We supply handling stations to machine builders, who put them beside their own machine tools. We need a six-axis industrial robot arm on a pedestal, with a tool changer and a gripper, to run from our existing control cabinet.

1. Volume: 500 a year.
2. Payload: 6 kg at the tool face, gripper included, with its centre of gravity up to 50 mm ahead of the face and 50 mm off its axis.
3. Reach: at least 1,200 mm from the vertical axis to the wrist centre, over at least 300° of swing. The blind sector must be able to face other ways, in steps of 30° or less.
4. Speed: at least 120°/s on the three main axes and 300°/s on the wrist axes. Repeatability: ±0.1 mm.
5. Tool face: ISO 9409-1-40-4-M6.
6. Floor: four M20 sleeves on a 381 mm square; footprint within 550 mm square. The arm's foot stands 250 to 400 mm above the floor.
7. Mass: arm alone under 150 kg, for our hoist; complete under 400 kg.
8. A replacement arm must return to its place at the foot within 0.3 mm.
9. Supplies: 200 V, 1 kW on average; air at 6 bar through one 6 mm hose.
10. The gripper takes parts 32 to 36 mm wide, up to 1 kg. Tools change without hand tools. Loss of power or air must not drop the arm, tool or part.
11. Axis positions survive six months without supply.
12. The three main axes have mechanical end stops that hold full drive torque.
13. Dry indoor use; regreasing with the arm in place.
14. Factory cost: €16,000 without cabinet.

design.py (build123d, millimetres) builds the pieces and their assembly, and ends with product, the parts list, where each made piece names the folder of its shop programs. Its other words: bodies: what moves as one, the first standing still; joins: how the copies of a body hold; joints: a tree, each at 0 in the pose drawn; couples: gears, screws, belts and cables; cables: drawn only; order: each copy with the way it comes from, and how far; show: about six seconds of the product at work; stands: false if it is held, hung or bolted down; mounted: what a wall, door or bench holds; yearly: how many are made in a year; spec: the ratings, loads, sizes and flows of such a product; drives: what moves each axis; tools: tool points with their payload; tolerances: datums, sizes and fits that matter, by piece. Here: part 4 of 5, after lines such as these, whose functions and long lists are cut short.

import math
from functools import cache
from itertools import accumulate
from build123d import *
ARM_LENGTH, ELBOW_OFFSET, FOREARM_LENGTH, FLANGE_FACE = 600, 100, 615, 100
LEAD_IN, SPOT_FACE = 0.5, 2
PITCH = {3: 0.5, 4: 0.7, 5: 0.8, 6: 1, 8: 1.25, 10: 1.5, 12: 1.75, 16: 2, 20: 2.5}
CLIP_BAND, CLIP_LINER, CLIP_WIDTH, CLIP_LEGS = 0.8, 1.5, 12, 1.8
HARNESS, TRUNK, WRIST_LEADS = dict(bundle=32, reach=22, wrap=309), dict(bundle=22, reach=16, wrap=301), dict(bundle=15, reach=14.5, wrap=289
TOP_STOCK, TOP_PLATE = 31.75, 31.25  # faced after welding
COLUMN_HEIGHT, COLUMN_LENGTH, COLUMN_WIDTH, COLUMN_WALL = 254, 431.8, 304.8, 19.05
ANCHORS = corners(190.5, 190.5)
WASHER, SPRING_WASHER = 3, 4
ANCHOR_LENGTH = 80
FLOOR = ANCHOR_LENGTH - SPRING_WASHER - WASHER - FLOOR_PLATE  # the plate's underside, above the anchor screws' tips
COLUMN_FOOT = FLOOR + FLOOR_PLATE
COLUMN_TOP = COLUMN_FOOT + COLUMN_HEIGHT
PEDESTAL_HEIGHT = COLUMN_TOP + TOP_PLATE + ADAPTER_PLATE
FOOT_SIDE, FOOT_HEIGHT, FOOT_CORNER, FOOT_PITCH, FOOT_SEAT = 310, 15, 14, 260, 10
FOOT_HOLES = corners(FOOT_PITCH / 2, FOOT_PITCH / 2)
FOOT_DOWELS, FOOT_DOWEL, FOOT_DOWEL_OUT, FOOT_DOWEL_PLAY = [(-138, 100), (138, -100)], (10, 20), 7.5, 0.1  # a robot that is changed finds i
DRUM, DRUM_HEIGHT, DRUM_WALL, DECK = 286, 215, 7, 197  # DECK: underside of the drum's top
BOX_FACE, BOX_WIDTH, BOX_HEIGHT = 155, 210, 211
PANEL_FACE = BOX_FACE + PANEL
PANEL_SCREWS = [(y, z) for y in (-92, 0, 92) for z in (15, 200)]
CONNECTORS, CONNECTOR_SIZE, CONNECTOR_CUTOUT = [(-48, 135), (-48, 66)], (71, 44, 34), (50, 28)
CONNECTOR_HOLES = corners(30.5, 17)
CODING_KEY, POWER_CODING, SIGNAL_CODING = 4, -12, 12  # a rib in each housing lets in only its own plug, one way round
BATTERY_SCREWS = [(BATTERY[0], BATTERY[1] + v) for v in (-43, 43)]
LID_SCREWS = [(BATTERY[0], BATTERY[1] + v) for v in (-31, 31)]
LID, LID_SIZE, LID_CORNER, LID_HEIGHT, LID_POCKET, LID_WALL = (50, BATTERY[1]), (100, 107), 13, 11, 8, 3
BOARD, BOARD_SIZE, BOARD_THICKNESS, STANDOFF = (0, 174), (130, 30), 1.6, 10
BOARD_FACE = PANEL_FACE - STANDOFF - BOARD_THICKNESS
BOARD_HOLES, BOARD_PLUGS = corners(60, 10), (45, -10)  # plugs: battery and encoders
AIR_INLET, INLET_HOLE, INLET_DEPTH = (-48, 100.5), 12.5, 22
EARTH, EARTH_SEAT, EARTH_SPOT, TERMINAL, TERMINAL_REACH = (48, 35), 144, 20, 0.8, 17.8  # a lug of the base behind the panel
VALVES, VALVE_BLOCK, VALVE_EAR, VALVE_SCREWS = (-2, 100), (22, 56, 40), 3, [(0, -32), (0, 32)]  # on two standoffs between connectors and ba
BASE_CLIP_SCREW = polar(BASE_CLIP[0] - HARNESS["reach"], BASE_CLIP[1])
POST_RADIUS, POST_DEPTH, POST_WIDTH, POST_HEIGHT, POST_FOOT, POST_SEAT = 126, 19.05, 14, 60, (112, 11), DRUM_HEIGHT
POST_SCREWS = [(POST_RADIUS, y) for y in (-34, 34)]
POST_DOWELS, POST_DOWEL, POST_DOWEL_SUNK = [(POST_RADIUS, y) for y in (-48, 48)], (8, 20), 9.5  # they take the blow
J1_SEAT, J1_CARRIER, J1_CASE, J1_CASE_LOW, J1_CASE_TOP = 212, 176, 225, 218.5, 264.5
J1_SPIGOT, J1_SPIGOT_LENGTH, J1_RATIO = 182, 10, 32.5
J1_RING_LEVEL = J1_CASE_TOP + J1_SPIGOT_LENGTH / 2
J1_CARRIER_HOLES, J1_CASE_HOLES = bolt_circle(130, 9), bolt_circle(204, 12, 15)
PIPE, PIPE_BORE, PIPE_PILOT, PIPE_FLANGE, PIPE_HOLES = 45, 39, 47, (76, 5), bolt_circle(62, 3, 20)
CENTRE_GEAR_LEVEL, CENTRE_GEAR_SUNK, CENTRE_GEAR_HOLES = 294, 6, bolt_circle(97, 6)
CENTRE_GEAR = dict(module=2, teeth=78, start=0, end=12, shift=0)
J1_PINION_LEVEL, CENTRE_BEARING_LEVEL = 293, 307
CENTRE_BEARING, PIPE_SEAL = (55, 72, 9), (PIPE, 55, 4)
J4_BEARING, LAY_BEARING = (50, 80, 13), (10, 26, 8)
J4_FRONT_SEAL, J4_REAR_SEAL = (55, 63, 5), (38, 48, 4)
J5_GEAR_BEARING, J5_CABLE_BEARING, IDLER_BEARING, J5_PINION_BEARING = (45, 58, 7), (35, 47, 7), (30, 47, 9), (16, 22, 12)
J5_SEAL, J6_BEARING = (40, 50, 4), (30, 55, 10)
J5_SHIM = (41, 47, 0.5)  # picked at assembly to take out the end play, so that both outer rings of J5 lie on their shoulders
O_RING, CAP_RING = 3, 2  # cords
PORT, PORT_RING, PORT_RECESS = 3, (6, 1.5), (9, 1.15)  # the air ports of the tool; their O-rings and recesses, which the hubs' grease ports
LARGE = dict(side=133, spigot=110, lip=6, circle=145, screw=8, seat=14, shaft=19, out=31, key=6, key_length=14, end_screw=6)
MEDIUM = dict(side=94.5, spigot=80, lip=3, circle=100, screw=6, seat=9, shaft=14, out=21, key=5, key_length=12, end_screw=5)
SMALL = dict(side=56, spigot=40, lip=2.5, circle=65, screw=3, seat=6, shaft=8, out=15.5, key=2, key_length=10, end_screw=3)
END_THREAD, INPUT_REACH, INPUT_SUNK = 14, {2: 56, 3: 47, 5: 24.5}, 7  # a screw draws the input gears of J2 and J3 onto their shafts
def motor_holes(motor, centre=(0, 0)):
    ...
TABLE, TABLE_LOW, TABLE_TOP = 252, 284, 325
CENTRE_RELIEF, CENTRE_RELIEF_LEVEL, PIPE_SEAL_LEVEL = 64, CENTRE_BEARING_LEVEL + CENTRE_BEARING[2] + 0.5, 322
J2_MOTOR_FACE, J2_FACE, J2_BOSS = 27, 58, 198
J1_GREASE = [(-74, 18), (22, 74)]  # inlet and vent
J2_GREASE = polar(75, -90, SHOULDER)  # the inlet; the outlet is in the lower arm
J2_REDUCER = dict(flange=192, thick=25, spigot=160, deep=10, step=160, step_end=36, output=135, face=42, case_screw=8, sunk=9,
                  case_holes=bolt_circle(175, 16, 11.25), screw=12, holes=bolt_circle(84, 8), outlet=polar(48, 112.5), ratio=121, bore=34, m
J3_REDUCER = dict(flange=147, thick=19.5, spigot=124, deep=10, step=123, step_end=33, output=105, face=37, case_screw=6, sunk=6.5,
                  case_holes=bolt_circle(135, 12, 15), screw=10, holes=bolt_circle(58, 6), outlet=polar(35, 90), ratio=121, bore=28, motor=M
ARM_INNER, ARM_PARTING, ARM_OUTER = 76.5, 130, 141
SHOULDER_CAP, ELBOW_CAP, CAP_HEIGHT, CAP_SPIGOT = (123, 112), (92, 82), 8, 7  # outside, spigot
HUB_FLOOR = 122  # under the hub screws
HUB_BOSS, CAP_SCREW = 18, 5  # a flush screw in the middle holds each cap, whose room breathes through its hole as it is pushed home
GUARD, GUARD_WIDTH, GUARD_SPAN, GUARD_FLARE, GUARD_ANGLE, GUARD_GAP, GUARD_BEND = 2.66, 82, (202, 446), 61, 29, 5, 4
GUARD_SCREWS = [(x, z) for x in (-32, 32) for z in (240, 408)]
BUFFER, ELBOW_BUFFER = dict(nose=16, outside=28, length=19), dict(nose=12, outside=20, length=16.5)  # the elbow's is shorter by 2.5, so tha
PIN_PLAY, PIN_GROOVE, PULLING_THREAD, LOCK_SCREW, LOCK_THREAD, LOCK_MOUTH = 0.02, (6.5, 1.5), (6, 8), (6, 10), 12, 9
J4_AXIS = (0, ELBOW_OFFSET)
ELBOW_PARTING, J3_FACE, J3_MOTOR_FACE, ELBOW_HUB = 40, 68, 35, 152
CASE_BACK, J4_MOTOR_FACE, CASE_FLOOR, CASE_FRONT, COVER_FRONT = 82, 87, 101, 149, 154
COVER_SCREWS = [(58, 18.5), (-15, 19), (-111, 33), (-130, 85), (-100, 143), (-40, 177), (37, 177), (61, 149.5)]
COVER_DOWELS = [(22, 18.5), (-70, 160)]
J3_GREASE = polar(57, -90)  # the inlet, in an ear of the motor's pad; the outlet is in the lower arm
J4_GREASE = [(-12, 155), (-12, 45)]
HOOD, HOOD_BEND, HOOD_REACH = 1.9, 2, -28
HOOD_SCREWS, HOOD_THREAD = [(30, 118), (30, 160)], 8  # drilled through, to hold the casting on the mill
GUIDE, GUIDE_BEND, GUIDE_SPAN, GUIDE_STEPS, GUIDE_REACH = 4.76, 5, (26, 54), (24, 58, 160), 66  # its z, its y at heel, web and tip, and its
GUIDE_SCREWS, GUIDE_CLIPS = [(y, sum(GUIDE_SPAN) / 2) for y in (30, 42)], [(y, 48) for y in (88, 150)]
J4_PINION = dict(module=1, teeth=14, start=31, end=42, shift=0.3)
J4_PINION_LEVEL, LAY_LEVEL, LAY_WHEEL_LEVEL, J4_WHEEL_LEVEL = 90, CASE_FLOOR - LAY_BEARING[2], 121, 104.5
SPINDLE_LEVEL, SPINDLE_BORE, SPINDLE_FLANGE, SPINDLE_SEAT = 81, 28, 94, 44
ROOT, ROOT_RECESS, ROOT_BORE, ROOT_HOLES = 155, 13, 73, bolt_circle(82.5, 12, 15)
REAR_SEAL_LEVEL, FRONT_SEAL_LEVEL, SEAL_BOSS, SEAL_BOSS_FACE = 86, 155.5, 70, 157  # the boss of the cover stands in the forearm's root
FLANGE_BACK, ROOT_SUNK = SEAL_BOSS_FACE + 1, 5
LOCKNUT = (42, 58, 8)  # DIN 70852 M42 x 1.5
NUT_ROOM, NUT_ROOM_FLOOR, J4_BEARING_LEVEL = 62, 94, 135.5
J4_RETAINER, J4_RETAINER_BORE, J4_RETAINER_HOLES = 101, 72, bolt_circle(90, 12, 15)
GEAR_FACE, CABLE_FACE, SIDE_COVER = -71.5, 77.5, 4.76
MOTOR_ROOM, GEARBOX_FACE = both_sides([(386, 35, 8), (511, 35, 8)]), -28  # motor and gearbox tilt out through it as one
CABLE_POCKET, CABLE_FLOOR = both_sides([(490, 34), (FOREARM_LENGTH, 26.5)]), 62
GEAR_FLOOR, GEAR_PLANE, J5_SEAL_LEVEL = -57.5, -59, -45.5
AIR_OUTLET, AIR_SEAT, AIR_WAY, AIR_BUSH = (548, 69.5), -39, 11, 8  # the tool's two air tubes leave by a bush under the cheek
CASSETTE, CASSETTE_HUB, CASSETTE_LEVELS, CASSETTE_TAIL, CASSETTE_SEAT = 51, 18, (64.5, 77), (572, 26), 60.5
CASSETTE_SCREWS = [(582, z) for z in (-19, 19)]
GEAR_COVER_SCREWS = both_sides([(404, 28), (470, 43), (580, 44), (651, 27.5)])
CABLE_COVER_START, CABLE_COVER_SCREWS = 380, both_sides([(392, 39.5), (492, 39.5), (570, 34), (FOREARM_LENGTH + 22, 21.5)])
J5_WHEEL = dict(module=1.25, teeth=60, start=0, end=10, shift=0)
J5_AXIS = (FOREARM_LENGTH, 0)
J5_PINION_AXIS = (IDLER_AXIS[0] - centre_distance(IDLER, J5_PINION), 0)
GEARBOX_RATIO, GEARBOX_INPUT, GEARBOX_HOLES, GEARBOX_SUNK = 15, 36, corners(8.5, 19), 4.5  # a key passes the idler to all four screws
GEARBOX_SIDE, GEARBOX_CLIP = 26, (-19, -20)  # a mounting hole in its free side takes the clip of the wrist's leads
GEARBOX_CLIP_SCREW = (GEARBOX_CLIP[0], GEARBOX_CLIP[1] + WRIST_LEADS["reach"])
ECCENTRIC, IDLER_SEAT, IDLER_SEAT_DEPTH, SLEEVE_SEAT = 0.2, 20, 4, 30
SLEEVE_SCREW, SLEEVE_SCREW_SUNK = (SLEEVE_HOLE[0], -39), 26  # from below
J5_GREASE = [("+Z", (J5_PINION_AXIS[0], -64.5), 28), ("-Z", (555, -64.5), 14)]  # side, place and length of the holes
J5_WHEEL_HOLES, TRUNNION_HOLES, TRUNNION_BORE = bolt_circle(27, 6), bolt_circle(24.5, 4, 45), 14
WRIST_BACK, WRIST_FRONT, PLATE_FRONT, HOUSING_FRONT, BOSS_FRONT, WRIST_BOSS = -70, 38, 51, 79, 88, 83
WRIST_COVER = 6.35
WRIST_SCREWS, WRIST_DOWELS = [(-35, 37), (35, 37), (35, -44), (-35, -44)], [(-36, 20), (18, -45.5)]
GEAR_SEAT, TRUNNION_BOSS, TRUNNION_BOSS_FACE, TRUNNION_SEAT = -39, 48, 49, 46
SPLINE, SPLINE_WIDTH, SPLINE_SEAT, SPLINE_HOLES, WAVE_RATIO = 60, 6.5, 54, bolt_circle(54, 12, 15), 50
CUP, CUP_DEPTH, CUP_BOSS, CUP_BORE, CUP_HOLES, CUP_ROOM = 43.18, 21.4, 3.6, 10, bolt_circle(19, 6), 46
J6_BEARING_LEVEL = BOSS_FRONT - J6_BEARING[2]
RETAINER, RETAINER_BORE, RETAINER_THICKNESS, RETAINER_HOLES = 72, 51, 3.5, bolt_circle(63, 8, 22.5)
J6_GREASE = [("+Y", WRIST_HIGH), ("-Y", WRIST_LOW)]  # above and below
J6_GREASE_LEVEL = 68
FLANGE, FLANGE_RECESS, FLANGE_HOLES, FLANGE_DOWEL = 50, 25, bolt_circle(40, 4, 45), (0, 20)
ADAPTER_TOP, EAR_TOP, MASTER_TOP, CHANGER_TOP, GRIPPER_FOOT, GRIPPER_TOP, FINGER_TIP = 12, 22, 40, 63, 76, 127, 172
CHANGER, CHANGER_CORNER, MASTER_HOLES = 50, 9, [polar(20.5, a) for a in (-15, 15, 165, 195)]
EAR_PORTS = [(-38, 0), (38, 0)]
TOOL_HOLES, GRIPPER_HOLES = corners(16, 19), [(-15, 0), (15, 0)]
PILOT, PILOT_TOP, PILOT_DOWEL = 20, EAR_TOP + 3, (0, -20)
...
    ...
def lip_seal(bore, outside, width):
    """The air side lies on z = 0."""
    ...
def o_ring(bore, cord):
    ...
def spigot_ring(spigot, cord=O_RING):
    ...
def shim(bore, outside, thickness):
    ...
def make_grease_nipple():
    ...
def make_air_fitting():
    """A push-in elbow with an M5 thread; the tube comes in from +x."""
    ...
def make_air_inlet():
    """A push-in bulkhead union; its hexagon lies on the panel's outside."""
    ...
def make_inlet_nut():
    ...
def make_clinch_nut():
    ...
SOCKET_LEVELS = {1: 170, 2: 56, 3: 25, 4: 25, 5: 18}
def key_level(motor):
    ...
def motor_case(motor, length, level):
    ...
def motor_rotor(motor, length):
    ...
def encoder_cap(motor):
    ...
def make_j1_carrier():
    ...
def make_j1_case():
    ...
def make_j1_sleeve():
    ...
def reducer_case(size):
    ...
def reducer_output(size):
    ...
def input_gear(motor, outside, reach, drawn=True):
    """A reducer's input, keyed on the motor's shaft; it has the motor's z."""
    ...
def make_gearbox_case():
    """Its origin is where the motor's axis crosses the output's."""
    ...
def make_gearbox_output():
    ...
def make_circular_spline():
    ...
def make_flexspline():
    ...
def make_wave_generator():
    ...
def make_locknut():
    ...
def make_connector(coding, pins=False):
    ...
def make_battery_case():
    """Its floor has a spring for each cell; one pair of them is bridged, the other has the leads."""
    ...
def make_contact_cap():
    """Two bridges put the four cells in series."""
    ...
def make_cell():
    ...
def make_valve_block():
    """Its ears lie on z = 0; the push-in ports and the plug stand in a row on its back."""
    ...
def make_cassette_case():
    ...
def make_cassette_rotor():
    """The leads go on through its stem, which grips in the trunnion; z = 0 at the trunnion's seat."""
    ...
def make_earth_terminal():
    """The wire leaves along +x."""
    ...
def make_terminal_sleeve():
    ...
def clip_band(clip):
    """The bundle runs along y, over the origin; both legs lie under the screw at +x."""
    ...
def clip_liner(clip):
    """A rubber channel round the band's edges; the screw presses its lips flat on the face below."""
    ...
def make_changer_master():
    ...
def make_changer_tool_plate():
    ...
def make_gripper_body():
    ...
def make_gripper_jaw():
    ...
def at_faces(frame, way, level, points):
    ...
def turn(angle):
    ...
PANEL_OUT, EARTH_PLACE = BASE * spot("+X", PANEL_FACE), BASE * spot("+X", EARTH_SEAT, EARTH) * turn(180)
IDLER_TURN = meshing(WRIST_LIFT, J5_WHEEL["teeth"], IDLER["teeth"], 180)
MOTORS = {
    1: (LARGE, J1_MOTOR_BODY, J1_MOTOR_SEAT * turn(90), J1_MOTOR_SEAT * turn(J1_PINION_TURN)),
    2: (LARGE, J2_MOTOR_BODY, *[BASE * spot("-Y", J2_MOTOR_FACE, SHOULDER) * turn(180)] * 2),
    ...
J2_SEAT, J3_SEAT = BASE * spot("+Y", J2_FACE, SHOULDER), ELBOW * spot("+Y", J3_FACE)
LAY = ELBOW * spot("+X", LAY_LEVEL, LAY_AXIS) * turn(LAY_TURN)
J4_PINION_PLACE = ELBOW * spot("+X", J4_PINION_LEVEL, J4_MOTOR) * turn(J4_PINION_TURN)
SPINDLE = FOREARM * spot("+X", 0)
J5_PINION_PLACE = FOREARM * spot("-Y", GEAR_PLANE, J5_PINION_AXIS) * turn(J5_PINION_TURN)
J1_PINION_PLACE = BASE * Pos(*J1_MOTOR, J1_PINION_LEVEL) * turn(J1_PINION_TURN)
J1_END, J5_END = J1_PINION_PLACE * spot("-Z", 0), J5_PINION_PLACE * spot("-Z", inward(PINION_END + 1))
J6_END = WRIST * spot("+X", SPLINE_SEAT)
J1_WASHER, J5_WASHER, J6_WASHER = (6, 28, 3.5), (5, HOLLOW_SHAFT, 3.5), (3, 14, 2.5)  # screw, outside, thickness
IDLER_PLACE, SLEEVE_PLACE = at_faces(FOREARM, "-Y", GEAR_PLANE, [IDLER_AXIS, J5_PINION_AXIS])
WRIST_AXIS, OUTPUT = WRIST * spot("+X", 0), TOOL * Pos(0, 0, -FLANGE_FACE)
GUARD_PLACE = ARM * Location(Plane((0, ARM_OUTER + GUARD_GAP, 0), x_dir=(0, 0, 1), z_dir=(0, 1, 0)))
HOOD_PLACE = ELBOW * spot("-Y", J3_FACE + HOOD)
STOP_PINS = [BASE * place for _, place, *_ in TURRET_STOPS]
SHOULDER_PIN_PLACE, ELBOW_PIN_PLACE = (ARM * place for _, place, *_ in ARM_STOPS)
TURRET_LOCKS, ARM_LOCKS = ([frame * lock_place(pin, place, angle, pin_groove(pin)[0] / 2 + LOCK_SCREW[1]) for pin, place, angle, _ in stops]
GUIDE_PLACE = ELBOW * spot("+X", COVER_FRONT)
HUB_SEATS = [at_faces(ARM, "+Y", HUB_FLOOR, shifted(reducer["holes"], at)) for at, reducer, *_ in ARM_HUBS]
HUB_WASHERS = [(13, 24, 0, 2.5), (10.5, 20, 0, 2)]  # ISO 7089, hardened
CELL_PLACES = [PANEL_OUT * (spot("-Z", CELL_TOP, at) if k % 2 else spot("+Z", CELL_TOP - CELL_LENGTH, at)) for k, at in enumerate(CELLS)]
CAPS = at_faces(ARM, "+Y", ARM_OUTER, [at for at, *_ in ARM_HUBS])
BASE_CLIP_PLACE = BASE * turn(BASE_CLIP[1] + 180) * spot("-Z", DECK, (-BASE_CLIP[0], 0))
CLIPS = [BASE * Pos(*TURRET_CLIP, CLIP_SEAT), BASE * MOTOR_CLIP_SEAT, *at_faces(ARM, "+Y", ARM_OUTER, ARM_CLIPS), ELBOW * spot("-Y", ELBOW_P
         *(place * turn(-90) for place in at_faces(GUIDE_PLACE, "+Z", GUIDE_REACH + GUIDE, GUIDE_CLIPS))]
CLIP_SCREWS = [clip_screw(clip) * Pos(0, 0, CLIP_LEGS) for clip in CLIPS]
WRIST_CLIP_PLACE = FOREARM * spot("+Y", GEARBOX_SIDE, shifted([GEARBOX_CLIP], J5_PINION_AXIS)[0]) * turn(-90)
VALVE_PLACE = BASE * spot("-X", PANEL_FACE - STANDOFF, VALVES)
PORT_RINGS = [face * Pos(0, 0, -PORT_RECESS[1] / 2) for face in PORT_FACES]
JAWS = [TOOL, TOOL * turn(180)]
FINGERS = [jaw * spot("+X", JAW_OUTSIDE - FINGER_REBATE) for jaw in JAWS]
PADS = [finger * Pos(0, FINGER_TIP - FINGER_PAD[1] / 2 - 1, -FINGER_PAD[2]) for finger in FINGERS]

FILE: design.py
PEDESTAL_SEATS = [*spots("+Z", COLUMN_FOOT, ANCHORS), *spots("+Z", PEDESTAL_HEIGHT, ANCHORS)]
# The inlets of the grease rooms of J1 to J4
NIPPLES = [BASE * spot("+Z", TABLE_TOP, J1_GREASE[0]), BASE * spot("-Y", J2_MOTOR_FACE, J2_GREASE), ELBOW * spot("-Y", J3_MOTOR_FACE, J3_GREASE), ELBOW * spot("-X", CASE_BACK, J4_GREASE[0])]
# The vent of J1, the outlets of J2 and J3 under the hub caps, those of J4 and J1, and both ends of the grease rooms of J5 and J6
PLUGS = [BASE * spot("+Z", TABLE_TOP, J1_GREASE[1]), *(ARM * spot("+Y", HUB_FLOOR, at) for at, _ in HUB_OUTLETS), ELBOW * spot("-X", CASE_BACK, J4_GREASE[1]), BASE * OUTLET_PLACE,
         *(FOREARM * cheek_spot(way, at) for way, at, _ in J5_GREASE), *(WRIST_AXIS * spot(way, level, (0, J6_GREASE_LEVEL)) for way, level in J6_GREASE)]

# Name: sizes, kind, grams, place, body of the outer ring, body of the inner ring
BEARINGS = {
    "Centre gear bearing": (CENTRE_BEARING, "thin section ball bearing 6811", 83, BASE * Pos(0, 0, CENTRE_BEARING_LEVEL), "turret", "J1 input"),
    "J4 bearing": (J4_BEARING, "preloaded crossed roller bearing, 16.7 kN,", 270, SPINDLE * Pos(0, 0, J4_BEARING_LEVEL), "elbow", "forearm"),
    "Layshaft rear bearing": (LAY_BEARING, "ball bearing 6000", 19, LAY, "elbow", "layshaft"),
    "Layshaft front bearing": (LAY_BEARING, "ball bearing 6000", 19, LAY * Pos(0, 0, LAY_SHOULDER), "elbow", "layshaft"),
    "Idler bearing": (IDLER_BEARING, "ball bearing 6906", 45, IDLER_PLACE * Pos(0, 0, 1), "J5 idler", "forearm"),
    "J5 gear side bearing": (J5_GEAR_BEARING, "thin section ball bearing 6809", 40, FOREARM * spot("+Y", GEAR_FLOOR, J5_AXIS), "forearm", "wrist"),
    "J5 cable side bearing": (J5_CABLE_BEARING, "sealed thin section ball bearing 6807-2RS", 29, FOREARM * spot("-Y", CABLE_FLOOR, J5_AXIS), "forearm", "wrist"),
    "J6 bearing": (J6_BEARING, "sealed crossed roller bearing, 8.36 kN,", 120, WRIST_AXIS * Pos(0, 0, J6_BEARING_LEVEL), "wrist", "flange"),
}
# Name: sizes, place, body
SEALS = {
    "Pipe seal": (PIPE_SEAL, BASE * spot("-Z", PIPE_SEAL_LEVEL), "turret"),
    "J4 front seal": (J4_FRONT_SEAL, FOREARM * spot("-X", FRONT_SEAL_LEVEL), "elbow"),
    "J4 rear seal": (J4_REAR_SEAL, FOREARM * spot("+X", REAR_SEAL_LEVEL), "elbow"),
    "J5 seal": (J5_SEAL, FOREARM * spot("-Y", J5_SEAL_LEVEL, J5_AXIS), "forearm"),
}
# Name: width, length, place, body
KEYS = {
    **{f"J{n} motor key": (MOTORS[n][0]["key"], MOTORS[n][0]["key_length"], MOTORS[n][3] * key_place(MOTORS[n][0]["shaft"], MOTORS[n][0]["key"], key_level(MOTORS[n][0])), f"J{n} rotor") for n in MOTORS},
    "Layshaft key": (*LAY_KEY, LAY * key_place(LAY_SEAT, LAY_KEY[0], LAY_KEY_LEVEL), "layshaft"),
    "Spindle key": (*SPINDLE_KEY, SPINDLE * key_place(SPINDLE_SEAT, SPINDLE_KEY[0], SPINDLE_KEY_LEVEL), "forearm"),
    "J5 pinion key": (*PINION_KEY, J5_PINION_PLACE * key_place(PINION_TAIL, PINION_KEY[0], PINION_KEY_LEVEL), "J5 pinion"),
}
CAP, BUTTON, SUNK, GRUB = "ISO4762", "ISO7380", "ISO10642", "ISO4026"


def motor_screws(n):
    motor, _, case, _ = MOTORS[n]
    return at_faces(case, "+Z", motor["seat"], motor_holes(motor))


# Name: standard, size, length, places, body
# The arm's cap screws are of class 12.9. All its screws get thread lock, which also seals the holes into the grease rooms; only the end screws are named for it
SCREWS = {
    "Anchor screw": (CAP, 20, ANCHOR_LENGTH, [seat * Pos(0, 0, WASHER + SPRING_WASHER) for seat in PEDESTAL_SEATS[:4]], "ground"),
    "Adapter screw": (CAP, 20, ANCHOR_LENGTH, [seat * Pos(0, 0, WASHER + SPRING_WASHER) for seat in PEDESTAL_SEATS[4:]], "ground"),
    "Foot screw": (CAP, 16, 30, at_faces(BASE, "+Z", FOOT_SEAT, FOOT_HOLES), "ground"),
    "Panel screw": (BUTTON, 5, 10, at_faces(PANEL_OUT, "+Z", 0, PANEL_SCREWS), "ground"),
    "Connector screw": (CAP, 4, 10, at_faces(BASE, "-X", BOX_FACE, CONNECTOR_SCREWS), "ground"),
    "Battery case screw": (BUTTON, 3, 8, at_faces(PANEL_OUT, "+Z", 2, BATTERY_SCREWS), "ground"),
    "Lid screw": (SUNK, 3, 10, at_faces(PANEL_OUT, "+Z", LID_HEIGHT, LID_SCREWS), "ground"),
    "Board screw": (CAP, 3, 10, at_faces(BASE, "-X", BOARD_FACE, shifted(BOARD_HOLES, BOARD)), "ground"),
    "Valve screw": (CAP, 3, 10, at_faces(VALVE_PLACE, "+Z", VALVE_EAR, VALVE_SCREWS), "ground"),
    "Earth screw": (BUTTON, 5, 8, at_faces(BASE, "+X", EARTH_SEAT + TERMINAL, [EARTH]), "ground"),
    "Base clip screw": (CAP, 5, 10, at_faces(BASE, "-Z", DECK - CLIP_LEGS, [BASE_CLIP_SCREW]), "ground"),
    "Post screw": (CAP, 8, 20, at_faces(BASE, "+Z", POST_SEAT + POST_FOOT[1], POST_SCREWS), "ground"),
    "J1 carrier screw": (CAP, 10, 30, at_faces(BASE, "-Z", DECK + SPOT_FACE, J1_CARRIER_HOLES), "ground"),
    "Pipe screw": (CAP, 5, 12, at_faces(BASE, "-Z", J1_SEAT - PIPE_FLANGE[1], PIPE_HOLES), "ground"),
    "Centre gear screw": (CAP, 6, 14, at_faces(BASE, "+Z", CENTRE_GEAR_LEVEL + CENTRE_GEAR["end"] - CENTRE_GEAR_SUNK, CENTRE_GEAR_HOLES), "J1 input"),
    "J1 case screw": (CAP, 8, 50, at_faces(BASE, "-Z", J1_CASE_LOW + 9, J1_CASE_HOLES), "turret"),
    "J1 motor screw": (CAP, 8, 25, motor_screws(1), "turret"),
    "J2 motor screw": (CAP, 8, 25, motor_screws(2), "turret"),
    "J2 draw screw": (CAP, 6, 30, [MOTORS[2][3] * spot("-Z", INPUT_SUNK - INPUT_REACH[2])], "J2 rotor"),
    "J3 draw screw": (CAP, 5, 30, [MOTORS[3][3] * spot("-Z", INPUT_SUNK - INPUT_REACH[3])], "J3 rotor"),
    "J2 case screw": (CAP, 8, 30, at_faces(J2_SEAT, "+Z", J2_REDUCER["thick"] - J2_REDUCER["sunk"], J2_REDUCER["case_holes"]), "turret"),
    "Turret stop set screw": (GRUB, *LOCK_SCREW, TURRET_LOCKS, "turret"),
    "Arm stop set screw": (GRUB, *LOCK_SCREW, ARM_LOCKS, "lower arm"),
    "Turret clip screw": (CAP, 5, 10, CLIP_SCREWS[:2], "turret"),
    "Arm clip screw": (CAP, 5, 10, CLIP_SCREWS[2:4], "lower arm"),
    "Elbow clip screw": (CAP, 5, 10, CLIP_SCREWS[4:6], "elbow"),
    "Guide clip screw": (CAP, 5, 8, CLIP_SCREWS[6:], "elbow"),
    "Wrist clip screw": (CAP, 5, 10, [clip_screw(WRIST_CLIP_PLACE, WRIST_LEADS) * Pos(0, 0, CLIP_LEGS)], "forearm"),
    "Guide screw": (CAP, 5, 12, at_faces(GUIDE_PLACE, "+Z", GUIDE, GUIDE_SCREWS), "elbow"),
    "J2 hub screw": (CAP, 12, 45, [seat * Pos(0, 0, HUB_WASHERS[0][3]) for seat in HUB_SEATS[0]], "lower arm"),
    "J3 hub screw": (CAP, 10, 40, [seat * Pos(0, 0, HUB_WASHERS[1][3]) for seat in HUB_SEATS[1]], "lower arm"),
    "Shoulder cap screw": (SUNK, CAP_SCREW, 16, [CAPS[0] * Pos(0, 0, CAP_HEIGHT)], "lower arm"),
    "Elbow cap screw": (SUNK, CAP_SCREW, 16, [CAPS[1] * Pos(0, 0, CAP_HEIGHT)], "lower arm"),
    "Guard screw": (BUTTON, 5, 16, at_faces(ARM, "+Y", ARM_OUTER + GUARD_GAP + GUARD, GUARD_SCREWS), "lower arm"),
    "J3 case screw": (CAP, 6, 25, at_faces(J3_SEAT, "+Z", J3_REDUCER["thick"] - J3_REDUCER["sunk"], J3_REDUCER["case_holes"]), "elbow"),
    "J3 motor screw": (CAP, 6, 20, motor_screws(3), "elbow"),
    "J4 motor screw": (CAP, 6, 20, motor_screws(4), "elbow"),
    "Gear cover screw": (BUTTON, 5, 16, at_faces(ELBOW, "+X", COVER_FRONT, COVER_SCREWS), "elbow"),
    "Hood screw": (BUTTON, 4, 8, at_faces(ELBOW, "+Y", J3_FACE + HOOD, HOOD_SCREWS), "elbow"),
    "J4 draw screw": (CAP, 5, 35, [J4_PINION_PLACE * Pos(0, 0, J4_PINION["end"])], "J4 rotor"),
    "J4 retainer screw": (SUNK, 4, 12, at_faces(ELBOW, "-X", J4_BEARING_LEVEL - RETAINER_THICKNESS, shifted(J4_RETAINER_HOLES, J4_AXIS)), "elbow"),
    "Root screw": (CAP, 5, 16, at_faces(FOREARM, "-X", FLANGE_BACK + ROOT_SUNK, ROOT_HOLES), "forearm"),
    "J5 motor screw": (CAP, 3, 12, motor_screws(5), "forearm"),
    "Gearbox screw": (CAP, 4, 35, at_faces(FOREARM, "-Y", GEAR_FLOOR + GEARBOX_SUNK, shifted(GEARBOX_HOLES, J5_PINION_AXIS)), "forearm"),
    "Sleeve set screw": (GRUB, 6, 10, [FOREARM * spot("-Z", -SLEEVE_OUTSIDE[0] / 2 - 10, SLEEVE_SCREW)], "forearm"),
    "Idler screw": (CAP, 6, 20, [IDLER_PLACE * Pos(0, ECCENTRIC, IDLER_TOP - IDLER_SUNK)], "forearm"),
    "Cassette screw": (CAP, 3, 10, at_faces(FOREARM, "+Y", CASSETTE_LEVELS[0] + 1, CASSETTE_SCREWS), "forearm"),
    "Gear side screw": (SUNK, 3, 10, at_faces(FOREARM, "-Y", GEAR_FACE - SIDE_COVER, GEAR_COVER_SCREWS), "forearm"),
    "Cable side screw": (SUNK, 3, 10, at_faces(FOREARM, "+Y", CABLE_FACE + SIDE_COVER, CABLE_COVER_SCREWS), "forearm"),
    "J1 end screw, thread lock": (SUNK, 6, 16, [J1_END * Pos(0, 0, J1_WASHER[2])], "J1 rotor"),
    "J5 end screw, thread lock": (SUNK, 5, 16, [J5_END * Pos(0, 0, J5_WASHER[2])], "J5 pinion"),
    "J6 end screw, thread lock": (SUNK, 3, 10, [J6_END * Pos(0, 0, J6_WASHER[2])], "J6 rotor"),
    "J5 wheel screw": (CAP, 5, 30, at_faces(WRIST, "-Y", GEAR_PLANE - J5_WHEEL["end"] + J5_WHEEL_SUNK, J5_WHEEL_HOLES), "wrist"),
    "Trunnion screw": (CAP, 4, 20, at_faces(WRIST, "+Y", TRUNNION_SEAT + TRUNNION_LENGTH - TRUNNION_SUNK, TRUNNION_HOLES), "wrist"),
    "J6 motor screw": (CAP, 3, 12, motor_screws(6), "wrist"),
    "Spline screw": (CAP, 3, 12, at_faces(WRIST_AXIS, "-Z", SPLINE_SEAT - SPLINE_WIDTH, SPLINE_HOLES), "wrist"),
    "Housing screw": (CAP, 4, 40, at_faces(WRIST, "+X", HOUSING_FRONT - HOUSING_SUNK, WRIST_SCREWS), "wrist"),
    "Retainer screw": (SUNK, 3, 10, at_faces(WRIST, "+X", BOSS_FRONT + RETAINER_THICKNESS, RETAINER_HOLES), "wrist"),
    "Wrist cover screw": (SUNK, 4, 12, at_faces(WRIST, "-X", WRIST_BACK - WRIST_COVER, WRIST_SCREWS), "wrist"),
    "Cup screw": (CAP, 5, 16, at_faces(OUTPUT, "-Z", CUP_FLOOR - CUP_BOSS, CUP_HOLES), "flange"),
    "Flange screw": (CAP, 6, 12, at_faces(TOOL, "+Z", ADAPTER_TOP - ADAPTER_SUNK, FLANGE_HOLES), "flange"),
    "Master screw": (CAP, 4, 30, at_faces(TOOL, "+Z", MASTER_TOP - 8, MASTER_HOLES), "flange"),
    "Tool plate screw": (CAP, 4, 16, at_faces(TOOL, "+Z", GRIPPER_FOOT - 5, TOOL_HOLES), "flange"),
    "Gripper screw": (CAP, 5, 16, at_faces(TOOL, "-Z", CHANGER_TOP + 6, GRIPPER_HOLES), "flange"),
    "Left finger screw": (CAP, 4, 12, at_faces(FINGERS[0], "+Z", FINGER[0] - 4, FINGER_SCREWS), "left jaw"),
    "Right finger screw": (CAP, 4, 12, at_faces(FINGERS[1], "+Z", FINGER[0] - 4, FINGER_SCREWS), "right jaw"),
}


@cache
def screw(standard, size, length):
    return {CAP: cap_screw, BUTTON: button_screw, SUNK: sunk_screw, GRUB: set_screw}[standard](size, length)


def copies(places, piece):
    return [place * piece for place in places]


def screws(name):
    return copies(SCREWS[name][3], screw(*SCREWS[name][:3]))


def outer(name):
    return BEARINGS[name][3] * outer_ring(*BEARINGS[name][0])


def inner(name):
    return BEARINGS[name][3] * inner_ring(*BEARINGS[name][0])


def seal(name):
    return SEALS[name][1] * lip_seal(*SEALS[name][0])


def key(name):
    return KEYS[name][2] * parallel_key(*KEYS[name][:2])


def case_of(n):
    return MOTORS[n][2] * motor_case(*MOTORS[n][:2], SOCKET_LEVELS.get(n))


def rotor_of(n):
    return MOTORS[n][3] * motor_rotor(*MOTORS[n][:2])


def encoder_of(n):
    return MOTORS[n][2] * Pos(0, 0, MOTORS[n][1]) * encoder_cap(MOTORS[n][0])


if __name__ == "__main__":
    column_middle = COLUMN_FOOT + COLUMN_HEIGHT / 2

    assembly = Compound(children=[
        Pos(0, 0, FLOOR) * make_floor_plate(),  # Floor plate-1
        *copies([turn(a) * spot("-Y", COLUMN_WALL - COLUMN_WIDTH / 2, (0, column_middle)) for a in (0, 180)], make_side_plate()),  # Side plate
        *copies([turn(a) * spot("+X", COLUMN_WIDTH / 2, (0, column_middle)) for a in (0, 180)], make_web()),  # Web
        Pos(0, 0, COLUMN_TOP) * make_top_plate(),  # Top plate-1
        Pos(0, 0, COLUMN_TOP + TOP_PLATE) * make_adapter_plate(),  # Adapter plate-1
        *copies(at_faces(BASE, "-Z", FOOT_DOWEL_OUT, FOOT_DOWELS), dowel(*FOOT_DOWEL)),  # Foot dowel
        *copies(PEDESTAL_SEATS, ring(21, 37, 0, WASHER)),  # Washer
        *copies([place * Pos(0, 0, WASHER) for place in PEDESTAL_SEATS], ring(20.2, 33.6, 0, SPRING_WASHER)),  # Spring washer
        BASE * make_base(),  # Base-1
        BASE * spot("+X", BOX_FACE) * make_connector_panel(),  # Connector panel-1
        PANEL_OUT * Pos(*CONNECTORS[0]) * make_connector(POWER_CODING, pins=True),  # Power connector-1
        PANEL_OUT * Pos(*CONNECTORS[1]) * make_connector(SIGNAL_CODING),  # Signal connector-1
        PANEL_OUT * make_battery_case(),  # Battery case-1
        *copies(CELL_PLACES, make_cell()),  # Cell
        PANEL_OUT * make_contact_cap(),  # Contact cap-1
        PANEL_OUT * make_battery_lid(),  # Battery lid-1
        *copies(at_faces(PANEL_OUT, "-Z", 0, STANDOFFS), ring(3, CLINCH_HOLE, 0, STANDOFF)),  # Standoff
        BASE * spot("-X", PANEL_FACE - STANDOFF, BOARD) * make_backup_board(),  # Backup board-1
        VALVE_PLACE * make_valve_block(),  # Valve block-1
        *copies(at_faces(BASE, "-X", BOX_FACE, BATTERY_SCREWS), make_clinch_nut()),  # Clinch nut
        PANEL_OUT * Pos(*AIR_INLET) * make_air_inlet(),  # Air inlet-1
        BASE * spot("-X", BOX_FACE, AIR_INLET) * make_inlet_nut(),  # Inlet nut-1
        EARTH_PLACE * make_earth_terminal(),  # Earth terminal-1
        EARTH_PLACE * make_terminal_sleeve(),  # Terminal sleeve-1
        BASE * spot("+X", POST_RADIUS - POST_DEPTH / 2, (0, POST_SEAT)) * make_stop_post(),  # Stop post-1
        *copies(at_faces(BASE, "+Z", POST_SEAT - POST_DOWEL_SUNK, POST_DOWELS), dowel(*POST_DOWEL)),  # Post dowel
        BASE * make_j1_carrier(),  # J1 reducer carrier-1
        BASE * make_j1_case(),  # J1 reducer case-1
        BASE * make_j1_sleeve(),  # J1 reducer input-1
        BASE * Pos(0, 0, J1_RING_LEVEL) * spigot_ring(J1_SPIGOT),  # J1 O-ring-1
        BASE * Pos(0, 0, J1_SEAT) * make_cable_pipe(),  # Cable pipe-1
        BASE * Pos(0, 0, CENTRE_GEAR_LEVEL) * make_centre_gear(),  # Centre gear-1
        J1_PINION_PLACE * make_j1_pinion(),  # J1 pinion-1
        J1_END * end_washer(*J1_WASHER),  # J1 end washer-1
        BASE * make_turret(),  # Turret-1
        BASE_CLIP_PLACE * clip_band(HARNESS),  # Base clip band-1
        BASE_CLIP_PLACE * clip_liner(HARNESS),  # Base clip liner-1
        *copies(CLIPS, clip_band(TRUNK)),  # Clip band
        *copies(CLIPS, clip_liner(TRUNK)),  # Clip liner
        WRIST_CLIP_PLACE * clip_band(WRIST_LEADS),  # Wrist clip band-1
        WRIST_CLIP_PLACE * clip_liner(WRIST_LEADS),  # Wrist clip liner-1
        *copies(STOP_PINS, make_stop_pin()),  # Stop pin
        SHOULDER_PIN_PLACE * make_shoulder_stop_pin(),  # Shoulder stop pin-1
        *copies([*STOP_PINS, SHOULDER_PIN_PLACE], buffer_cap(**BUFFER)),  # Stop buffer
        J2_SEAT * reducer_case(J2_REDUCER),  # J2 reducer case-1
        ARM * spot("+Y", J2_FACE) * reducer_output(J2_REDUCER),  # J2 reducer output-1
        MOTORS[2][3] * input_gear(LARGE, J2_REDUCER["bore"] - 1, INPUT_REACH[2]),  # J2 reducer input-1
        J2_SEAT * Pos(0, 0, -J2_REDUCER["deep"] / 2) * spigot_ring(J2_REDUCER["spigot"]),  # J2 O-ring-1
        ARM * make_lower_arm(),  # Lower arm-1
        *copies(HUB_SEATS[0], ring(*HUB_WASHERS[0])),  # J2 hub washer
        *copies(HUB_SEATS[1], ring(*HUB_WASHERS[1])),  # J3 hub washer
        CAPS[0] * make_shoulder_cap(),  # Shoulder cap-1
        CAPS[1] * make_elbow_cap(),  # Elbow cap-1
        CAPS[0] * Pos(0, 0, -CAP_SPIGOT / 2) * spigot_ring(SHOULDER_CAP[1], CAP_RING),  # Shoulder cap O-ring-1
        CAPS[1] * Pos(0, 0, -CAP_SPIGOT / 2) * spigot_ring(ELBOW_CAP[1], CAP_RING),  # Elbow cap O-ring-1
        GUARD_PLACE * make_cable_guard(),  # Cable guard-1
        *copies(at_faces(ARM, "+Y", ARM_OUTER, GUARD_SCREWS), ring(5.3, 10, 0, GUARD_GAP)),  # Guard spacer
        ELBOW_PIN_PLACE * make_elbow_stop_pin(),  # Elbow stop pin-1
        ELBOW_PIN_PLACE * buffer_cap(**ELBOW_BUFFER),  # Elbow stop buffer-1
        J3_SEAT * reducer_case(J3_REDUCER),  # J3 reducer case-1
        ARM * spot("+Y", J3_FACE, (0, ARM_LENGTH)) * reducer_output(J3_REDUCER),  # J3 reducer output-1
        MOTORS[3][3] * input_gear(MEDIUM, J3_REDUCER["bore"] - 1, INPUT_REACH[3]),  # J3 reducer input-1
        J3_SEAT * Pos(0, 0, -J3_REDUCER["deep"] / 2) * spigot_ring(J3_REDUCER["spigot"]),  # J3 O-ring-1
        ELBOW * make_elbow_housing(),  # Elbow housing-1
        ELBOW * make_gear_cover(),  # Gear cover-1
        ELBOW * spot("-X", J4_BEARING_LEVEL, J4_AXIS) * make_j4_retainer(),  # J4 retainer-1
        GUIDE_PLACE * make_loop_guide(),  # Loop guide-1
        *copies(at_faces(ELBOW, "+X", CASE_FRONT - 7.5, COVER_DOWELS), dowel(5, 12)),  # Cover dowel
        HOOD_PLACE * make_cable_hood(),  # Cable hood-1
        J4_PINION_PLACE * make_j4_pinion(),  # J4 pinion-1
        LAY * make_layshaft(),  # Layshaft-1
        LAY * Pos(0, 0, LAY_WHEEL_LEVEL - LAY_LEVEL) * make_lay_wheel(),  # Lay wheel-1
        SPINDLE * Pos(0, 0, J4_WHEEL_LEVEL) * make_j4_wheel(),  # J4 wheel-1
        SPINDLE * make_j4_spindle(),  # J4 spindle-1
        SPINDLE * Pos(0, 0, NUT_FACE - LOCKNUT[2]) * make_locknut(),  # Spindle locknut-1
        FOREARM * make_forearm(),  # Forearm-1
        FOREARM * spot("-Y", GEAR_FACE) * make_gear_side_cover(),  # Gear side cover-1
        FOREARM * spot("+Y", CABLE_FACE) * make_cable_side_cover(),  # Cable side cover-1
        FOREARM * Pos(J5_PINION_AXIS[0], 0, 0) * make_gearbox_case(),  # J5 gearbox case-1
        MOTORS[5][3] * input_gear(SMALL, 16, INPUT_REACH[5], drawn=False),  # J5 gearbox input-1
        J5_PINION_PLACE * make_gearbox_output(),  # J5 gearbox output-1
        J5_PINION_PLACE * make_j5_pinion(),  # J5 pinion-1
        SLEEVE_PLACE * turn(-90) * make_pinion_sleeve(),  # Pinion sleeve-1
        SLEEVE_PLACE * spot("-Z", SLEEVE_OUTSIDE[2] - SLEEVE_SLOT[1]) * ring(J5_PINION_BEARING[0] + 0.02, J5_PINION_BEARING[1], 0, J5_PINION_BEARING[2]),  # J5 pinion bearing-1
        J5_END * end_washer(*J5_WASHER),  # J5 end washer-1
        IDLER_PLACE * turn(IDLER_TURN) * make_j5_idler(),  # J5 idler-1
        IDLER_PLACE * make_idler_pin(),  # Idler pin-1
        IDLER_PLACE * Pos(0, 0, inward(GEAR_FLOOR)) * ring(IDLER_SPACER[0] + 0.1, IDLER_SPACER[1], 0, IDLER_SPACER[2]),  # Idler spacer-1
        WRIST * spot("-Y", GEAR_PLANE) * make_j5_wheel(),  # J5 wheel-1
        WRIST * spot("+Y", TRUNNION_SEAT) * make_trunnion(),  # Trunnion-1
        FOREARM * make_cassette_case(),  # Cassette case-1
        WRIST * spot("+Y", TRUNNION_SEAT) * make_cassette_rotor(),  # Cassette rotor-1
        FOREARM * spot("+Y", J5_SHIM_LEVEL, J5_AXIS) * shim(*J5_SHIM),  # J5 shim-1
        FOREARM * spot("+Z", AIR_SEAT, AIR_OUTLET) * ring(9, AIR_WAY + 0.04, 0, AIR_BUSH),  # Tube bush-1
        WRIST * make_wrist_body(),  # Wrist body-1
        WRIST * spot("-X", WRIST_BACK) * make_wrist_cover(),  # Wrist cover-1
        *copies(at_faces(WRIST, "+X", WRIST_FRONT - 5.5, WRIST_DOWELS), dowel(4, 12)),  # Wrist dowel
        WRIST_AXIS * make_motor_plate(),  # Motor plate-1
        WRIST_AXIS * make_reducer_housing(),  # Reducer housing-1
        WRIST_AXIS * make_circular_spline(),  # J6 circular spline-1
        OUTPUT * make_flexspline(),  # J6 flexspline-1
        WRIST_AXIS * make_wave_generator(),  # J6 wave generator-1
        J6_END * end_washer(*J6_WASHER),  # J6 end washer-1
        WRIST_AXIS * Pos(0, 0, BOSS_FRONT) * make_bearing_retainer(),  # Bearing retainer-1
        OUTPUT * Pos(0, 0, CUP_FLOOR) * make_output_ring(),  # Output ring-1
        TOOL * make_tool_flange(),  # Tool flange-1
        TOOL * Pos(*FLANGE_DOWEL, -5.5) * dowel(6, 10),  # Flange dowel-1
        TOOL * make_flange_adapter(),  # Flange adapter-1
        TOOL * Pos(*PILOT_DOWEL, ADAPTER_TOP - TOOL_DOWEL_SUNK) * dowel(TOOL_DOWEL, 20),  # Changer dowel-1
        TOOL * Pos(0, 0, ADAPTER_TOP) * make_ear_plate(),  # Ear plate-1
        *copies([face * turn(90) for face in at_faces(TOOL, "-Z", ADAPTER_TOP, EAR_PORTS)], make_air_fitting()),  # Air fitting
        *copies(PORT_RINGS, o_ring(*PORT_RING)),  # Port O-ring
        TOOL * make_changer_master(),  # Changer master-1
        TOOL * make_changer_tool_plate(),  # Changer tool plate-1
        TOOL * Pos(0, 0, CHANGER_TOP) * make_gripper_adapter(),  # Gripper adapter-1
        *copies(at_faces(TOOL, "-Z", CHANGER_TOP + TOOL_DOWEL_SUNK, CHANGER_DOWELS) + at_faces(TOOL, "+Z", GRIPPER_FOOT - TOOL_DOWEL_SUNK, GRIPPER_DOWELS), dowel(TOOL_DOWEL, 10)),  # Adapter dowel
        TOOL * make_gripper_body(),  # Gripper body-1
        *copies(JAWS, make_gripper_jaw()),  # Gripper jaw
        *copies(FINGERS, make_finger()),  # Finger
        *copies(PADS, flat_plate(rectangle(*FINGER_PAD[:2], radius=1), FINGER_PAD[2])),  # Finger pad
        *copies(NIPPLES, make_grease_nipple()),  # Grease nipple
        *copies(PLUGS, set_screw(6, 5)),  # Grease plug
        case_of(1),  # J1 motor-1
        rotor_of(1),  # J1 motor rotor-1
        encoder_of(1),  # J1 encoder-1
        case_of(2),  # J2 motor-1
        rotor_of(2),  # J2 motor rotor-1
        encoder_of(2),  # J2 encoder-1
        case_of(3),  # J3 motor-1
        rotor_of(3),  # J3 motor rotor-1
        encoder_of(3),  # J3 encoder-1
        case_of(4),  # J4 motor-1
        rotor_of(4),  # J4 motor rotor-1
        encoder_of(4),  # J4 encoder-1
        case_of(5),  # J5 motor-1
        rotor_of(5),  # J5 motor rotor-1
        encoder_of(5),  # J5 encoder-1
        case_of(6),  # J6 motor-1
        rotor_of(6),  # J6 motor rotor-1
        encoder_of(6),  # J6 encoder-1
        outer("Centre gear bearing"),  # Centre gear bearing outer ring-1
        inner("Centre gear bearing"),  # Centre gear bearing inner ring-1
        outer("J4 bearing"),  # J4 bearing outer ring-1
        inner("J4 bearing"),  # J4 bearing inner ring-1
        outer("Layshaft rear bearing"),  # Layshaft rear bearing outer ring-1
        inner("Layshaft rear bearing"),  # Layshaft rear bearing inner ring-1
        outer("Layshaft front bearing"),  # Layshaft front bearing outer ring-1
        inner("Layshaft front bearing"),  # Layshaft front bearing inner ring-1
        outer("Idler bearing"),  # Idler bearing outer ring-1
        inner("Idler bearing"),  # Idler bearing inner ring-1
        outer("J5 gear side bearing"),  # J5 gear side bearing outer ring-1
        inner("J5 gear side bearing"),  # J5 gear side bearing inner ring-1
        outer("J5 cable side bearing"),  # J5 cable side bearing outer ring-1
        inner("J5 cable side bearing"),  # J5 cable side bearing inner ring-1
        outer("J6 bearing"),  # J6 bearing outer ring-1
        inner("J6 bearing"),  # J6 bearing inner ring-1
        seal("Pipe seal"),  # Pipe seal-1
        seal("J4 front seal"),  # J4 front seal-1
        seal("J4 rear seal"),  # J4 rear seal-1
        seal("J5 seal"),  # J5 seal-1
        key("J1 motor key"),  # J1 motor key-1
        key("J2 motor key"),  # J2 motor key-1
        key("J3 motor key"),  # J3 motor key-1
        key("J4 motor key"),  # J4 motor key-1
        key("J5 motor key"),  # J5 motor key-1
        key("J6 motor key"),  # J6 motor key-1
        key("Layshaft key"),  # Layshaft key-1
        key("Spindle key"),  # Spindle key-1
        key("J5 pinion key"),  # J5 pinion key-1
        *screws("Anchor screw"),  # Anchor screw
        *screws("Adapter screw"),  # Adapter screw
        *screws("Foot screw"),  # Foot screw
        *screws("Panel screw"),  # Panel screw
        *screws("Connector screw"),  # Connector screw
        *screws("Battery case screw"),  # Battery case screw
        *screws("Lid screw"),  # Lid screw
        *screws("Board screw"),  # Board screw
        *screws("Valve screw"),  # Valve screw
        *screws("Earth screw"),  # Earth screw
        *screws("Base clip screw"),  # Base clip screw
        *screws("Post screw"),  # Post screw
        *screws("J1 carrier screw"),  # J1 carrier screw
        *screws("Pipe screw"),  # Pipe screw
        *screws("Centre gear screw"),  # Centre gear screw
        *screws("J1 case screw"),  # J1 case screw
        *screws("J1 motor screw"),  # J1 motor screw
        *screws("J2 motor screw"),  # J2 motor screw
        *screws("J2 draw screw"),  # J2 draw screw
        *screws("J3 draw screw"),  # J3 draw screw
        *screws("J2 case screw"),  # J2 case screw
        *screws("Turret stop set screw"),  # Turret stop set screw
        *screws("Arm stop set screw"),  # Arm stop set screw
        *screws("Turret clip screw"),  # Turret clip screw
        *screws("Arm clip screw"),  # Arm clip screw
        *screws("Elbow clip screw"),  # Elbow clip screw
        *screws("Guide clip screw"),  # Guide clip screw
        *screws("Wrist clip screw"),  # Wrist clip screw
        *screws("Guide screw"),  # Guide screw
        *screws("J2 hub screw"),  # J2 hub screw
        *screws("J3 hub screw"),  # J3 hub screw
        *screws("Shoulder cap screw"),  # Shoulder cap screw
        *screws("Elbow cap screw"),  # Elbow cap screw
        *screws("Guard screw"),  # Guard screw
        *screws("J3 case screw"),  # J3 case screw
        *screws("J3 motor screw"),  # J3 motor screw
        *screws("J4 motor screw"),  # J4 motor screw
        *screws("Gear cover screw"),  # Gear cover screw
        *screws("Hood screw"),  # Hood screw
        *screws("J4 draw screw"),  # J4 draw screw
        *screws("J4 retainer screw"),  # J4 retainer screw
        *screws("Root screw"),  # Root screw
        *screws("J5 motor screw"),  # J5 motor screw
        *screws("Gearbox screw"),  # Gearbox screw
        *screws("Sleeve set screw"),  # Sleeve set screw
        *screws("Idler screw"),  # Idler screw
        *screws("Cassette screw"),  # Cassette screw
        *screws("Gear side screw"),  # Gear side screw
        *screws("Cable side screw"),  # Cable side screw
        *screws("J1 end screw, thread lock"),  # J1 end screw, thread lock
        *screws("J5 end screw, thread lock"),  # J5 end screw, thread lock
        *screws("J6 end screw, thread lock"),  # J6 end screw, thread lock
        *screws("J5 wheel screw"),  # J5 wheel screw
        *screws("Trunnion screw"),  # Trunnion screw
        *screws("J6 motor screw"),  # J6 motor screw
        *screws("Spline screw"),  # Spline screw
        *screws("Housing screw"),  # Housing screw
        *screws("Retainer screw"),  # Retainer screw
        *screws("Wrist cover screw"),  # Wrist cover screw
        *screws("Cup screw"),  # Cup screw
        *screws("Flange screw"),  # Flange screw
        *screws("Master screw"),  # Master screw
        *screws("Tool plate screw"),  # Tool plate screw
        *screws("Gripper screw"),  # Gripper screw
        *screws("Left finger screw"),  # Left finger screw
        *screws("Right finger screw"),  # Right finger screw
    ])


# ======== The product
YELLOW, GREY, RED = "#d8d400 paint", "#6c787c paint", "#c40808 plastic"
GEAR_STEEL, NITRIDING_STEEL, PIN_STEEL = "case-hardening steel 16MnCr5", "nitriding steel 31CrMoV9", "alloy steel 42CrMo4"
CAST_ALLOY, BAR_ALLOY, SHEET_ALLOY = "aluminium A356", "aluminium 6061-T6", "aluminium 5052-H32"  # the foundry delivers the castings heat treated to T6


def thread(size, start, end, male=False, pitch=None):
    return {"male": male, "d": size, "pitch": pitch or PITCH[size], "from": list(start), "to": list(end)}


def threads(size, depth, places):
    return [thread(size, place.position, (place * Pos(0, 0, -depth)).position) for place in places]


def several(name, count, start=1):
    return [f"{name}-{n}" for n in range(start, start + count)]


def made(material, finish, **more):
    return {"material": material, "finish": finish, **more}


def bought(name, grams, material="steel", finish="steel", **more):
    return {"bought": name, "grams": round(grams, 1), "material": material, "finish": finish, **more}


PIECES = {
    "Floor plate": made("mild steel S235", GREY),
    "Side plate": made("mild steel S235", GREY),
    "Web": made("mild steel S235", GREY),
    "Top plate": made("mild steel S235", GREY),
    "Adapter plate": made("mild steel S235", GREY),
    "Base": made("cast iron", YELLOW),
    "Connector panel": made("steel DC01", YELLOW),
    "Battery lid": made(BAR_ALLOY, YELLOW),
    "Backup board": made("FR4", "green"),
    "Stop post": made("structural steel S355", YELLOW),
    "Cable pipe": made("steel C45", "blackened steel"),
    "Centre gear": made(GEAR_STEEL, "ground steel"),
    "J1 pinion": made(GEAR_STEEL, "ground steel"),
    "Turret": made("cast iron", YELLOW),
    "Stop pin": made(PIN_STEEL, "zinc steel"),
    "Shoulder stop pin": made(PIN_STEEL, "zinc steel"),
    "Lower arm": made(CAST_ALLOY, YELLOW),
    "Shoulder cap": made(BAR_ALLOY, YELLOW),
    "Elbow cap": made(BAR_ALLOY, YELLOW),
    "Cable guard": made("steel DC01", YELLOW),
    "Elbow stop pin": made(PIN_STEEL, "zinc steel"),
    "Elbow housing": made(CAST_ALLOY, YELLOW),
    "Gear cover": made(CAST_ALLOY, YELLOW),
    "J4 retainer": made("steel C45", "blackened steel"),
    "Loop guide": made("mild steel S235", "black paint"),
    "Cable hood": made("steel DC01", YELLOW),
    "J4 pinion": made(GEAR_STEEL, "ground steel"),
    "Layshaft": made(NITRIDING_STEEL, "ground steel"),
    "Lay wheel": made(GEAR_STEEL, "ground steel"),
    "J4 wheel": made(NITRIDING_STEEL, "ground steel"),
    "J4 spindle": made("steel C45", "ground steel"),
    "Forearm": made(CAST_ALLOY, YELLOW),
    "Gear side cover": made(SHEET_ALLOY, YELLOW),
    "Cable side cover": made(SHEET_ALLOY, YELLOW),
    "J5 pinion": made(GEAR_STEEL, "ground steel"),
    "Pinion sleeve": made(PIN_STEEL, "ground steel"),
    "J5 idler": made(GEAR_STEEL, "ground steel"),
    "Idler pin": made(PIN_STEEL, "ground steel"),
    "J5 wheel": made(GEAR_STEEL, "ground steel"),
    "Trunnion": made("steel C45", "blackened steel"),
    "Wrist body": made(CAST_ALLOY, YELLOW),
    "Wrist cover": made(SHEET_ALLOY, YELLOW),
    "Motor plate": made(BAR_ALLOY, YELLOW),
    "Reducer housing": made(BAR_ALLOY, YELLOW),
    "Bearing retainer": made("steel C45", "blackened steel"),
    "Output ring": made("steel C45", "steel"),
    "Tool flange": made("alloy steel 42CrMo4", "nickel"),
    "Flange adapter": made(BAR_ALLOY, "anodised aluminium"),
    "Ear plate": made(BAR_ALLOY, "#505050 anodised aluminium"),
    "Gripper adapter": made(BAR_ALLOY, "#707070 anodised aluminium"),
    "Finger": made(BAR_ALLOY, "#7c88a0 anodised aluminium"),
}
for name, piece in PIECES.items():
    piece["folder"] = name.lower().replace(" ", "_")

J1_UNIT = "hollow cycloidal reducer 50C, 32.5 to 1, 490 N m rated, 1225 N m peak, main bearings 1764 N m"
J2_UNIT = "cycloidal reducer 40E, 121 to 1, 412 N m rated, 1029 N m peak, main bearings 1666 N m"
J3_UNIT = "cycloidal reducer 20E, 121 to 1, 167 N m rated, 412 N m peak, main bearings 882 N m"
J5_UNIT = "right-angle hypoid gearbox 60, 15 to 1, 12 N m rated, 30 N m peak, backlash 3 arcmin, hollow output 14"
J6_UNIT = "strain wave reducer size 17 with keyed hub, component set, 50 to 1, 16 N m rated, 34 N m peak"
CHANGER_UNIT = "pneumatic tool changer 50, ball lock, locked by its spring and freed by air, 16 kg, master and tool plate"
GRIPPER_UNIT = "pneumatic parallel gripper, single-acting cylinder with two pistons of 20, closed by its springs with 80 N a jaw and opened by 6 bar, stroke 6 a jaw"
BUFFER_UNIT = "polyurethane buffer cap {nose} x {outside} x {length}"
CASSETTE_UNIT = "rotary flat-cable cassette 51 x 12.5 with keyed plugs, 360 degrees, two power tapes of 3 cores 0.3 mm2, 230 V 5 A, and a screened signal tape of 6 cores"
TERMINAL_UNIT = "crimp ring terminal M5, blue, 1.5-2.5 mm2"
HARNESS_CLIP_UNIT, TRUNK_CLIP_UNIT, WRIST_CLIP_UNIT = (f"P-clip {size['bundle']} mm, band {CLIP_WIDTH} wide, rubber-lined steel, M5" for size in (HARNESS, TRUNK, WRIST_LEADS))
SPIGOTS = {"J1": (J1_SPIGOT, O_RING), "J2": (J2_REDUCER["spigot"], O_RING), "J3": (J3_REDUCER["spigot"], O_RING), "Shoulder cap": (SHOULDER_CAP[1], CAP_RING), "Elbow cap": (ELBOW_CAP[1], CAP_RING)}
PIECES |= {
    "Washer": {"bought": "ISO7089 M20"},
    "J2 hub washer": {"bought": "ISO7089 M12"},
    "J3 hub washer": {"bought": "ISO7089 M10"},
    "Spring washer": bought("spring lock washer M20, DIN 127 B, 20.2 x 33.6 x 4", 15),
    "Power connector": bought("rectangular panel connector 71 x 44, 21 poles, male, coding A, 400 V 16 A", 190, "aluminium", YELLOW, threads=threads(4, 10, spots("-Z", 0, CONNECTOR_HOLES))),
    "Signal connector": bought("rectangular panel connector 71 x 44, 21 poles, female, coding B, 250 V 10 A", 190, "aluminium", YELLOW, threads=threads(4, 10, spots("-Z", 0, CONNECTOR_HOLES))),
    "Battery case": bought("battery holder 4 x D in series, spring contacts, panel mount, leads, 6 V", 110, "ABS", "black plastic", threads=threads(3, 10, spots("+Z", LID_POCKET, LID_SCREWS))),
    "Cell": bought("alkaline cell D (LR20), 1.5 V, encoder backup", 140),
    "Contact cap": bought("contact cap for a holder of 4 D cells, two nickel-plated bridges", 16, "ABS", "black plastic"),
    "Standoff": {"bought": f"STANDOFF M3x{STANDOFF}"},
    "Clinch nut": {"bought": "CLINCH M3"},
    "Earth terminal": bought(TERMINAL_UNIT, 0.76, "copper", "tin"),
    "Terminal sleeve": bought(TERMINAL_UNIT, 0.1, "PVC", "blue plastic"),
    "Air inlet": bought("push-in bulkhead union M12x1, 6 mm tube, 10 bar", 20, "brass", "nickel", threads=[thread(12, (0, 0, 0), (0, 0, -18), True, 1)]),
    "Inlet nut": bought("hex lock nut M12x1, 15 across flats, 2.5 high", 1.8, "brass", "nickel", threads=[thread(12, (0, 0, 0), (0, 0, 2.5), pitch=1)]),
    "Air fitting": bought("push-in elbow M5, 4 mm tube, swivelling, 10 bar", 5.2, "brass", "nickel", threads=[thread(5, (0, 0, 0), (0, 0, -4), True)]),
    "Port O-ring": {"bought": "ORING {}x{}".format(*PORT_RING), "material": "rubber NBR"},
    "J1 reducer carrier": bought(J1_UNIT, 7600, threads=threads(10, 20, spots("-Z", J1_SEAT, J1_CARRIER_HOLES)) + threads(5, 10, spots("-Z", J1_SEAT, PIPE_HOLES))),
    "J1 reducer case": bought(J1_UNIT, 6000, finish=YELLOW),
    "J1 reducer input": bought(J1_UNIT, 1000, threads=threads(6, 10, spots("+Z", CENTRE_GEAR_LEVEL, CENTRE_GEAR_HOLES))),
    "J2 reducer case": bought(J2_UNIT, 3400, finish=YELLOW),
    "J2 reducer output": bought(J2_UNIT, 5600, threads=threads(12, 22, spots("+Z", J2_REDUCER["face"], J2_REDUCER["holes"]))),
    "J2 reducer input": bought(J2_UNIT, 300),
    "J3 reducer case": bought(J3_UNIT, 1700, finish=YELLOW),
    "J3 reducer output": bought(J3_UNIT, 2800, threads=threads(10, 22, spots("+Z", J3_REDUCER["face"], J3_REDUCER["holes"]))),
    "J3 reducer input": bought(J3_UNIT, 200),
    **{f"{name} O-ring": {"bought": f"ORING {spigot - 2 * cord}x{cord}", "material": "rubber NBR"} for name, (spigot, cord) in SPIGOTS.items()},
    "Base clip band": bought(HARNESS_CLIP_UNIT, 11, finish="zinc steel", flexible=True),
    "Base clip liner": bought(HARNESS_CLIP_UNIT, 3.3, "rubber", "black rubber"),
    "Clip band": bought(TRUNK_CLIP_UNIT, 8.2, finish="zinc steel", flexible=True),
    "Clip liner": bought(TRUNK_CLIP_UNIT, 2.3, "rubber", "black rubber"),

    "Wrist clip band": bought(WRIST_CLIP_UNIT, 6.4, finish="zinc steel", flexible=True),
    "Wrist clip liner": bought(WRIST_CLIP_UNIT, 1.7, "rubber", "black rubber"),
    "Stop buffer": bought(BUFFER_UNIT.format(**BUFFER), 10, "TPU", "#d8d400 plastic"),
    "Elbow stop buffer": bought(BUFFER_UNIT.format(**ELBOW_BUFFER), 4.2, "TPU", "#d8d400 plastic"),
    "Guard spacer": bought(f"spacer sleeve 5.3 x 10 x {GUARD_GAP}", 2.2),
    "Cover dowel": {"bought": "ISO2338 5x12"},
    "Wrist dowel": {"bought": "ISO2338 4x12"},
    "Flange dowel": {"bought": "ISO2338 6x10"},
    "Changer dowel": {"bought": f"ISO2338 {TOOL_DOWEL}x20"},
    "Adapter dowel": {"bought": f"ISO2338 {TOOL_DOWEL}x10"},
    "Foot dowel": {"bought": "ISO2338 {}x{}".format(*FOOT_DOWEL)},
    "Post dowel": {"bought": "ISO2338 {}x{}".format(*POST_DOWEL)},
    "J5 shim": bought("bearing shim ring {} x {} x {}, steel".format(*J5_SHIM), 1.6),
    "Valve block": bought("manifold with two 3/2 solenoid valves 24 V 2 W and silencer, push-in ports for one 6 and two 4 mm tubes, M8 plug, 7 bar", 110, "aluminium", "black plastic"),
    "Spindle locknut": bought("slotted round nut M42x1.5, DIN 70852, with thread lock", 72, threads=[thread(LOCKNUT[0], (0, 0, 0), (0, 0, LOCKNUT[2]), pitch=1.5)]),
    "J5 gearbox case": bought(J5_UNIT, 600, "aluminium", "aluminium", threads=threads(3, 9, spots("-X", -GEARBOX_INPUT, motor_holes(SMALL))) + threads(4, 12, spots("-Y", GEARBOX_FACE, GEARBOX_HOLES))
                              + threads(5, 10, [spot("+Y", GEARBOX_SIDE, GEARBOX_CLIP_SCREW)])),
    "J5 gearbox input": bought(J5_UNIT, 30),
    "J5 gearbox output": bought(J5_UNIT, 85),
    "J1 end washer": bought("countersunk shaft end washer for M6, 28 x 3.5", 15),
    "J5 end washer": bought("countersunk shaft end washer for M5, 22 x 3.5", 9),
    "J6 end washer": bought("countersunk shaft end washer for M3, 14 x 2.5", 2.6),
    "Tube bush": bought("cable bush (grommet) for a hole of 11, bore 9, 8 long", 0.3, "PA6", "black plastic"),
    "Cassette case": bought(CASSETTE_UNIT, 28, "PBT-GF30", "black plastic"),
    "Cassette rotor": bought(CASSETTE_UNIT, 4, "PBT-GF30", "black plastic"),
    "Idler spacer": bought("bearing spacer ring {} x {} x {}, steel".format(*IDLER_SPACER), 4.9),
    "J5 pinion bearing": bought("drawn cup needle bearing HK1612, {} x {} x {}".format(*J5_PINION_BEARING), 12, "bearing steel", "ground steel"),
    "J6 circular spline": bought(J6_UNIT, 75),
    "J6 flexspline": bought(J6_UNIT, 30),
    "J6 wave generator": bought(J6_UNIT, 45),
    "Changer master": bought(CHANGER_UNIT, 150, "aluminium", "#8c2424 anodised aluminium"),
    "Changer tool plate": bought(CHANGER_UNIT, 110, "aluminium", "#8c2424 anodised aluminium", threads=threads(4, 10, spots("+Z", CHANGER_TOP, TOOL_HOLES))),
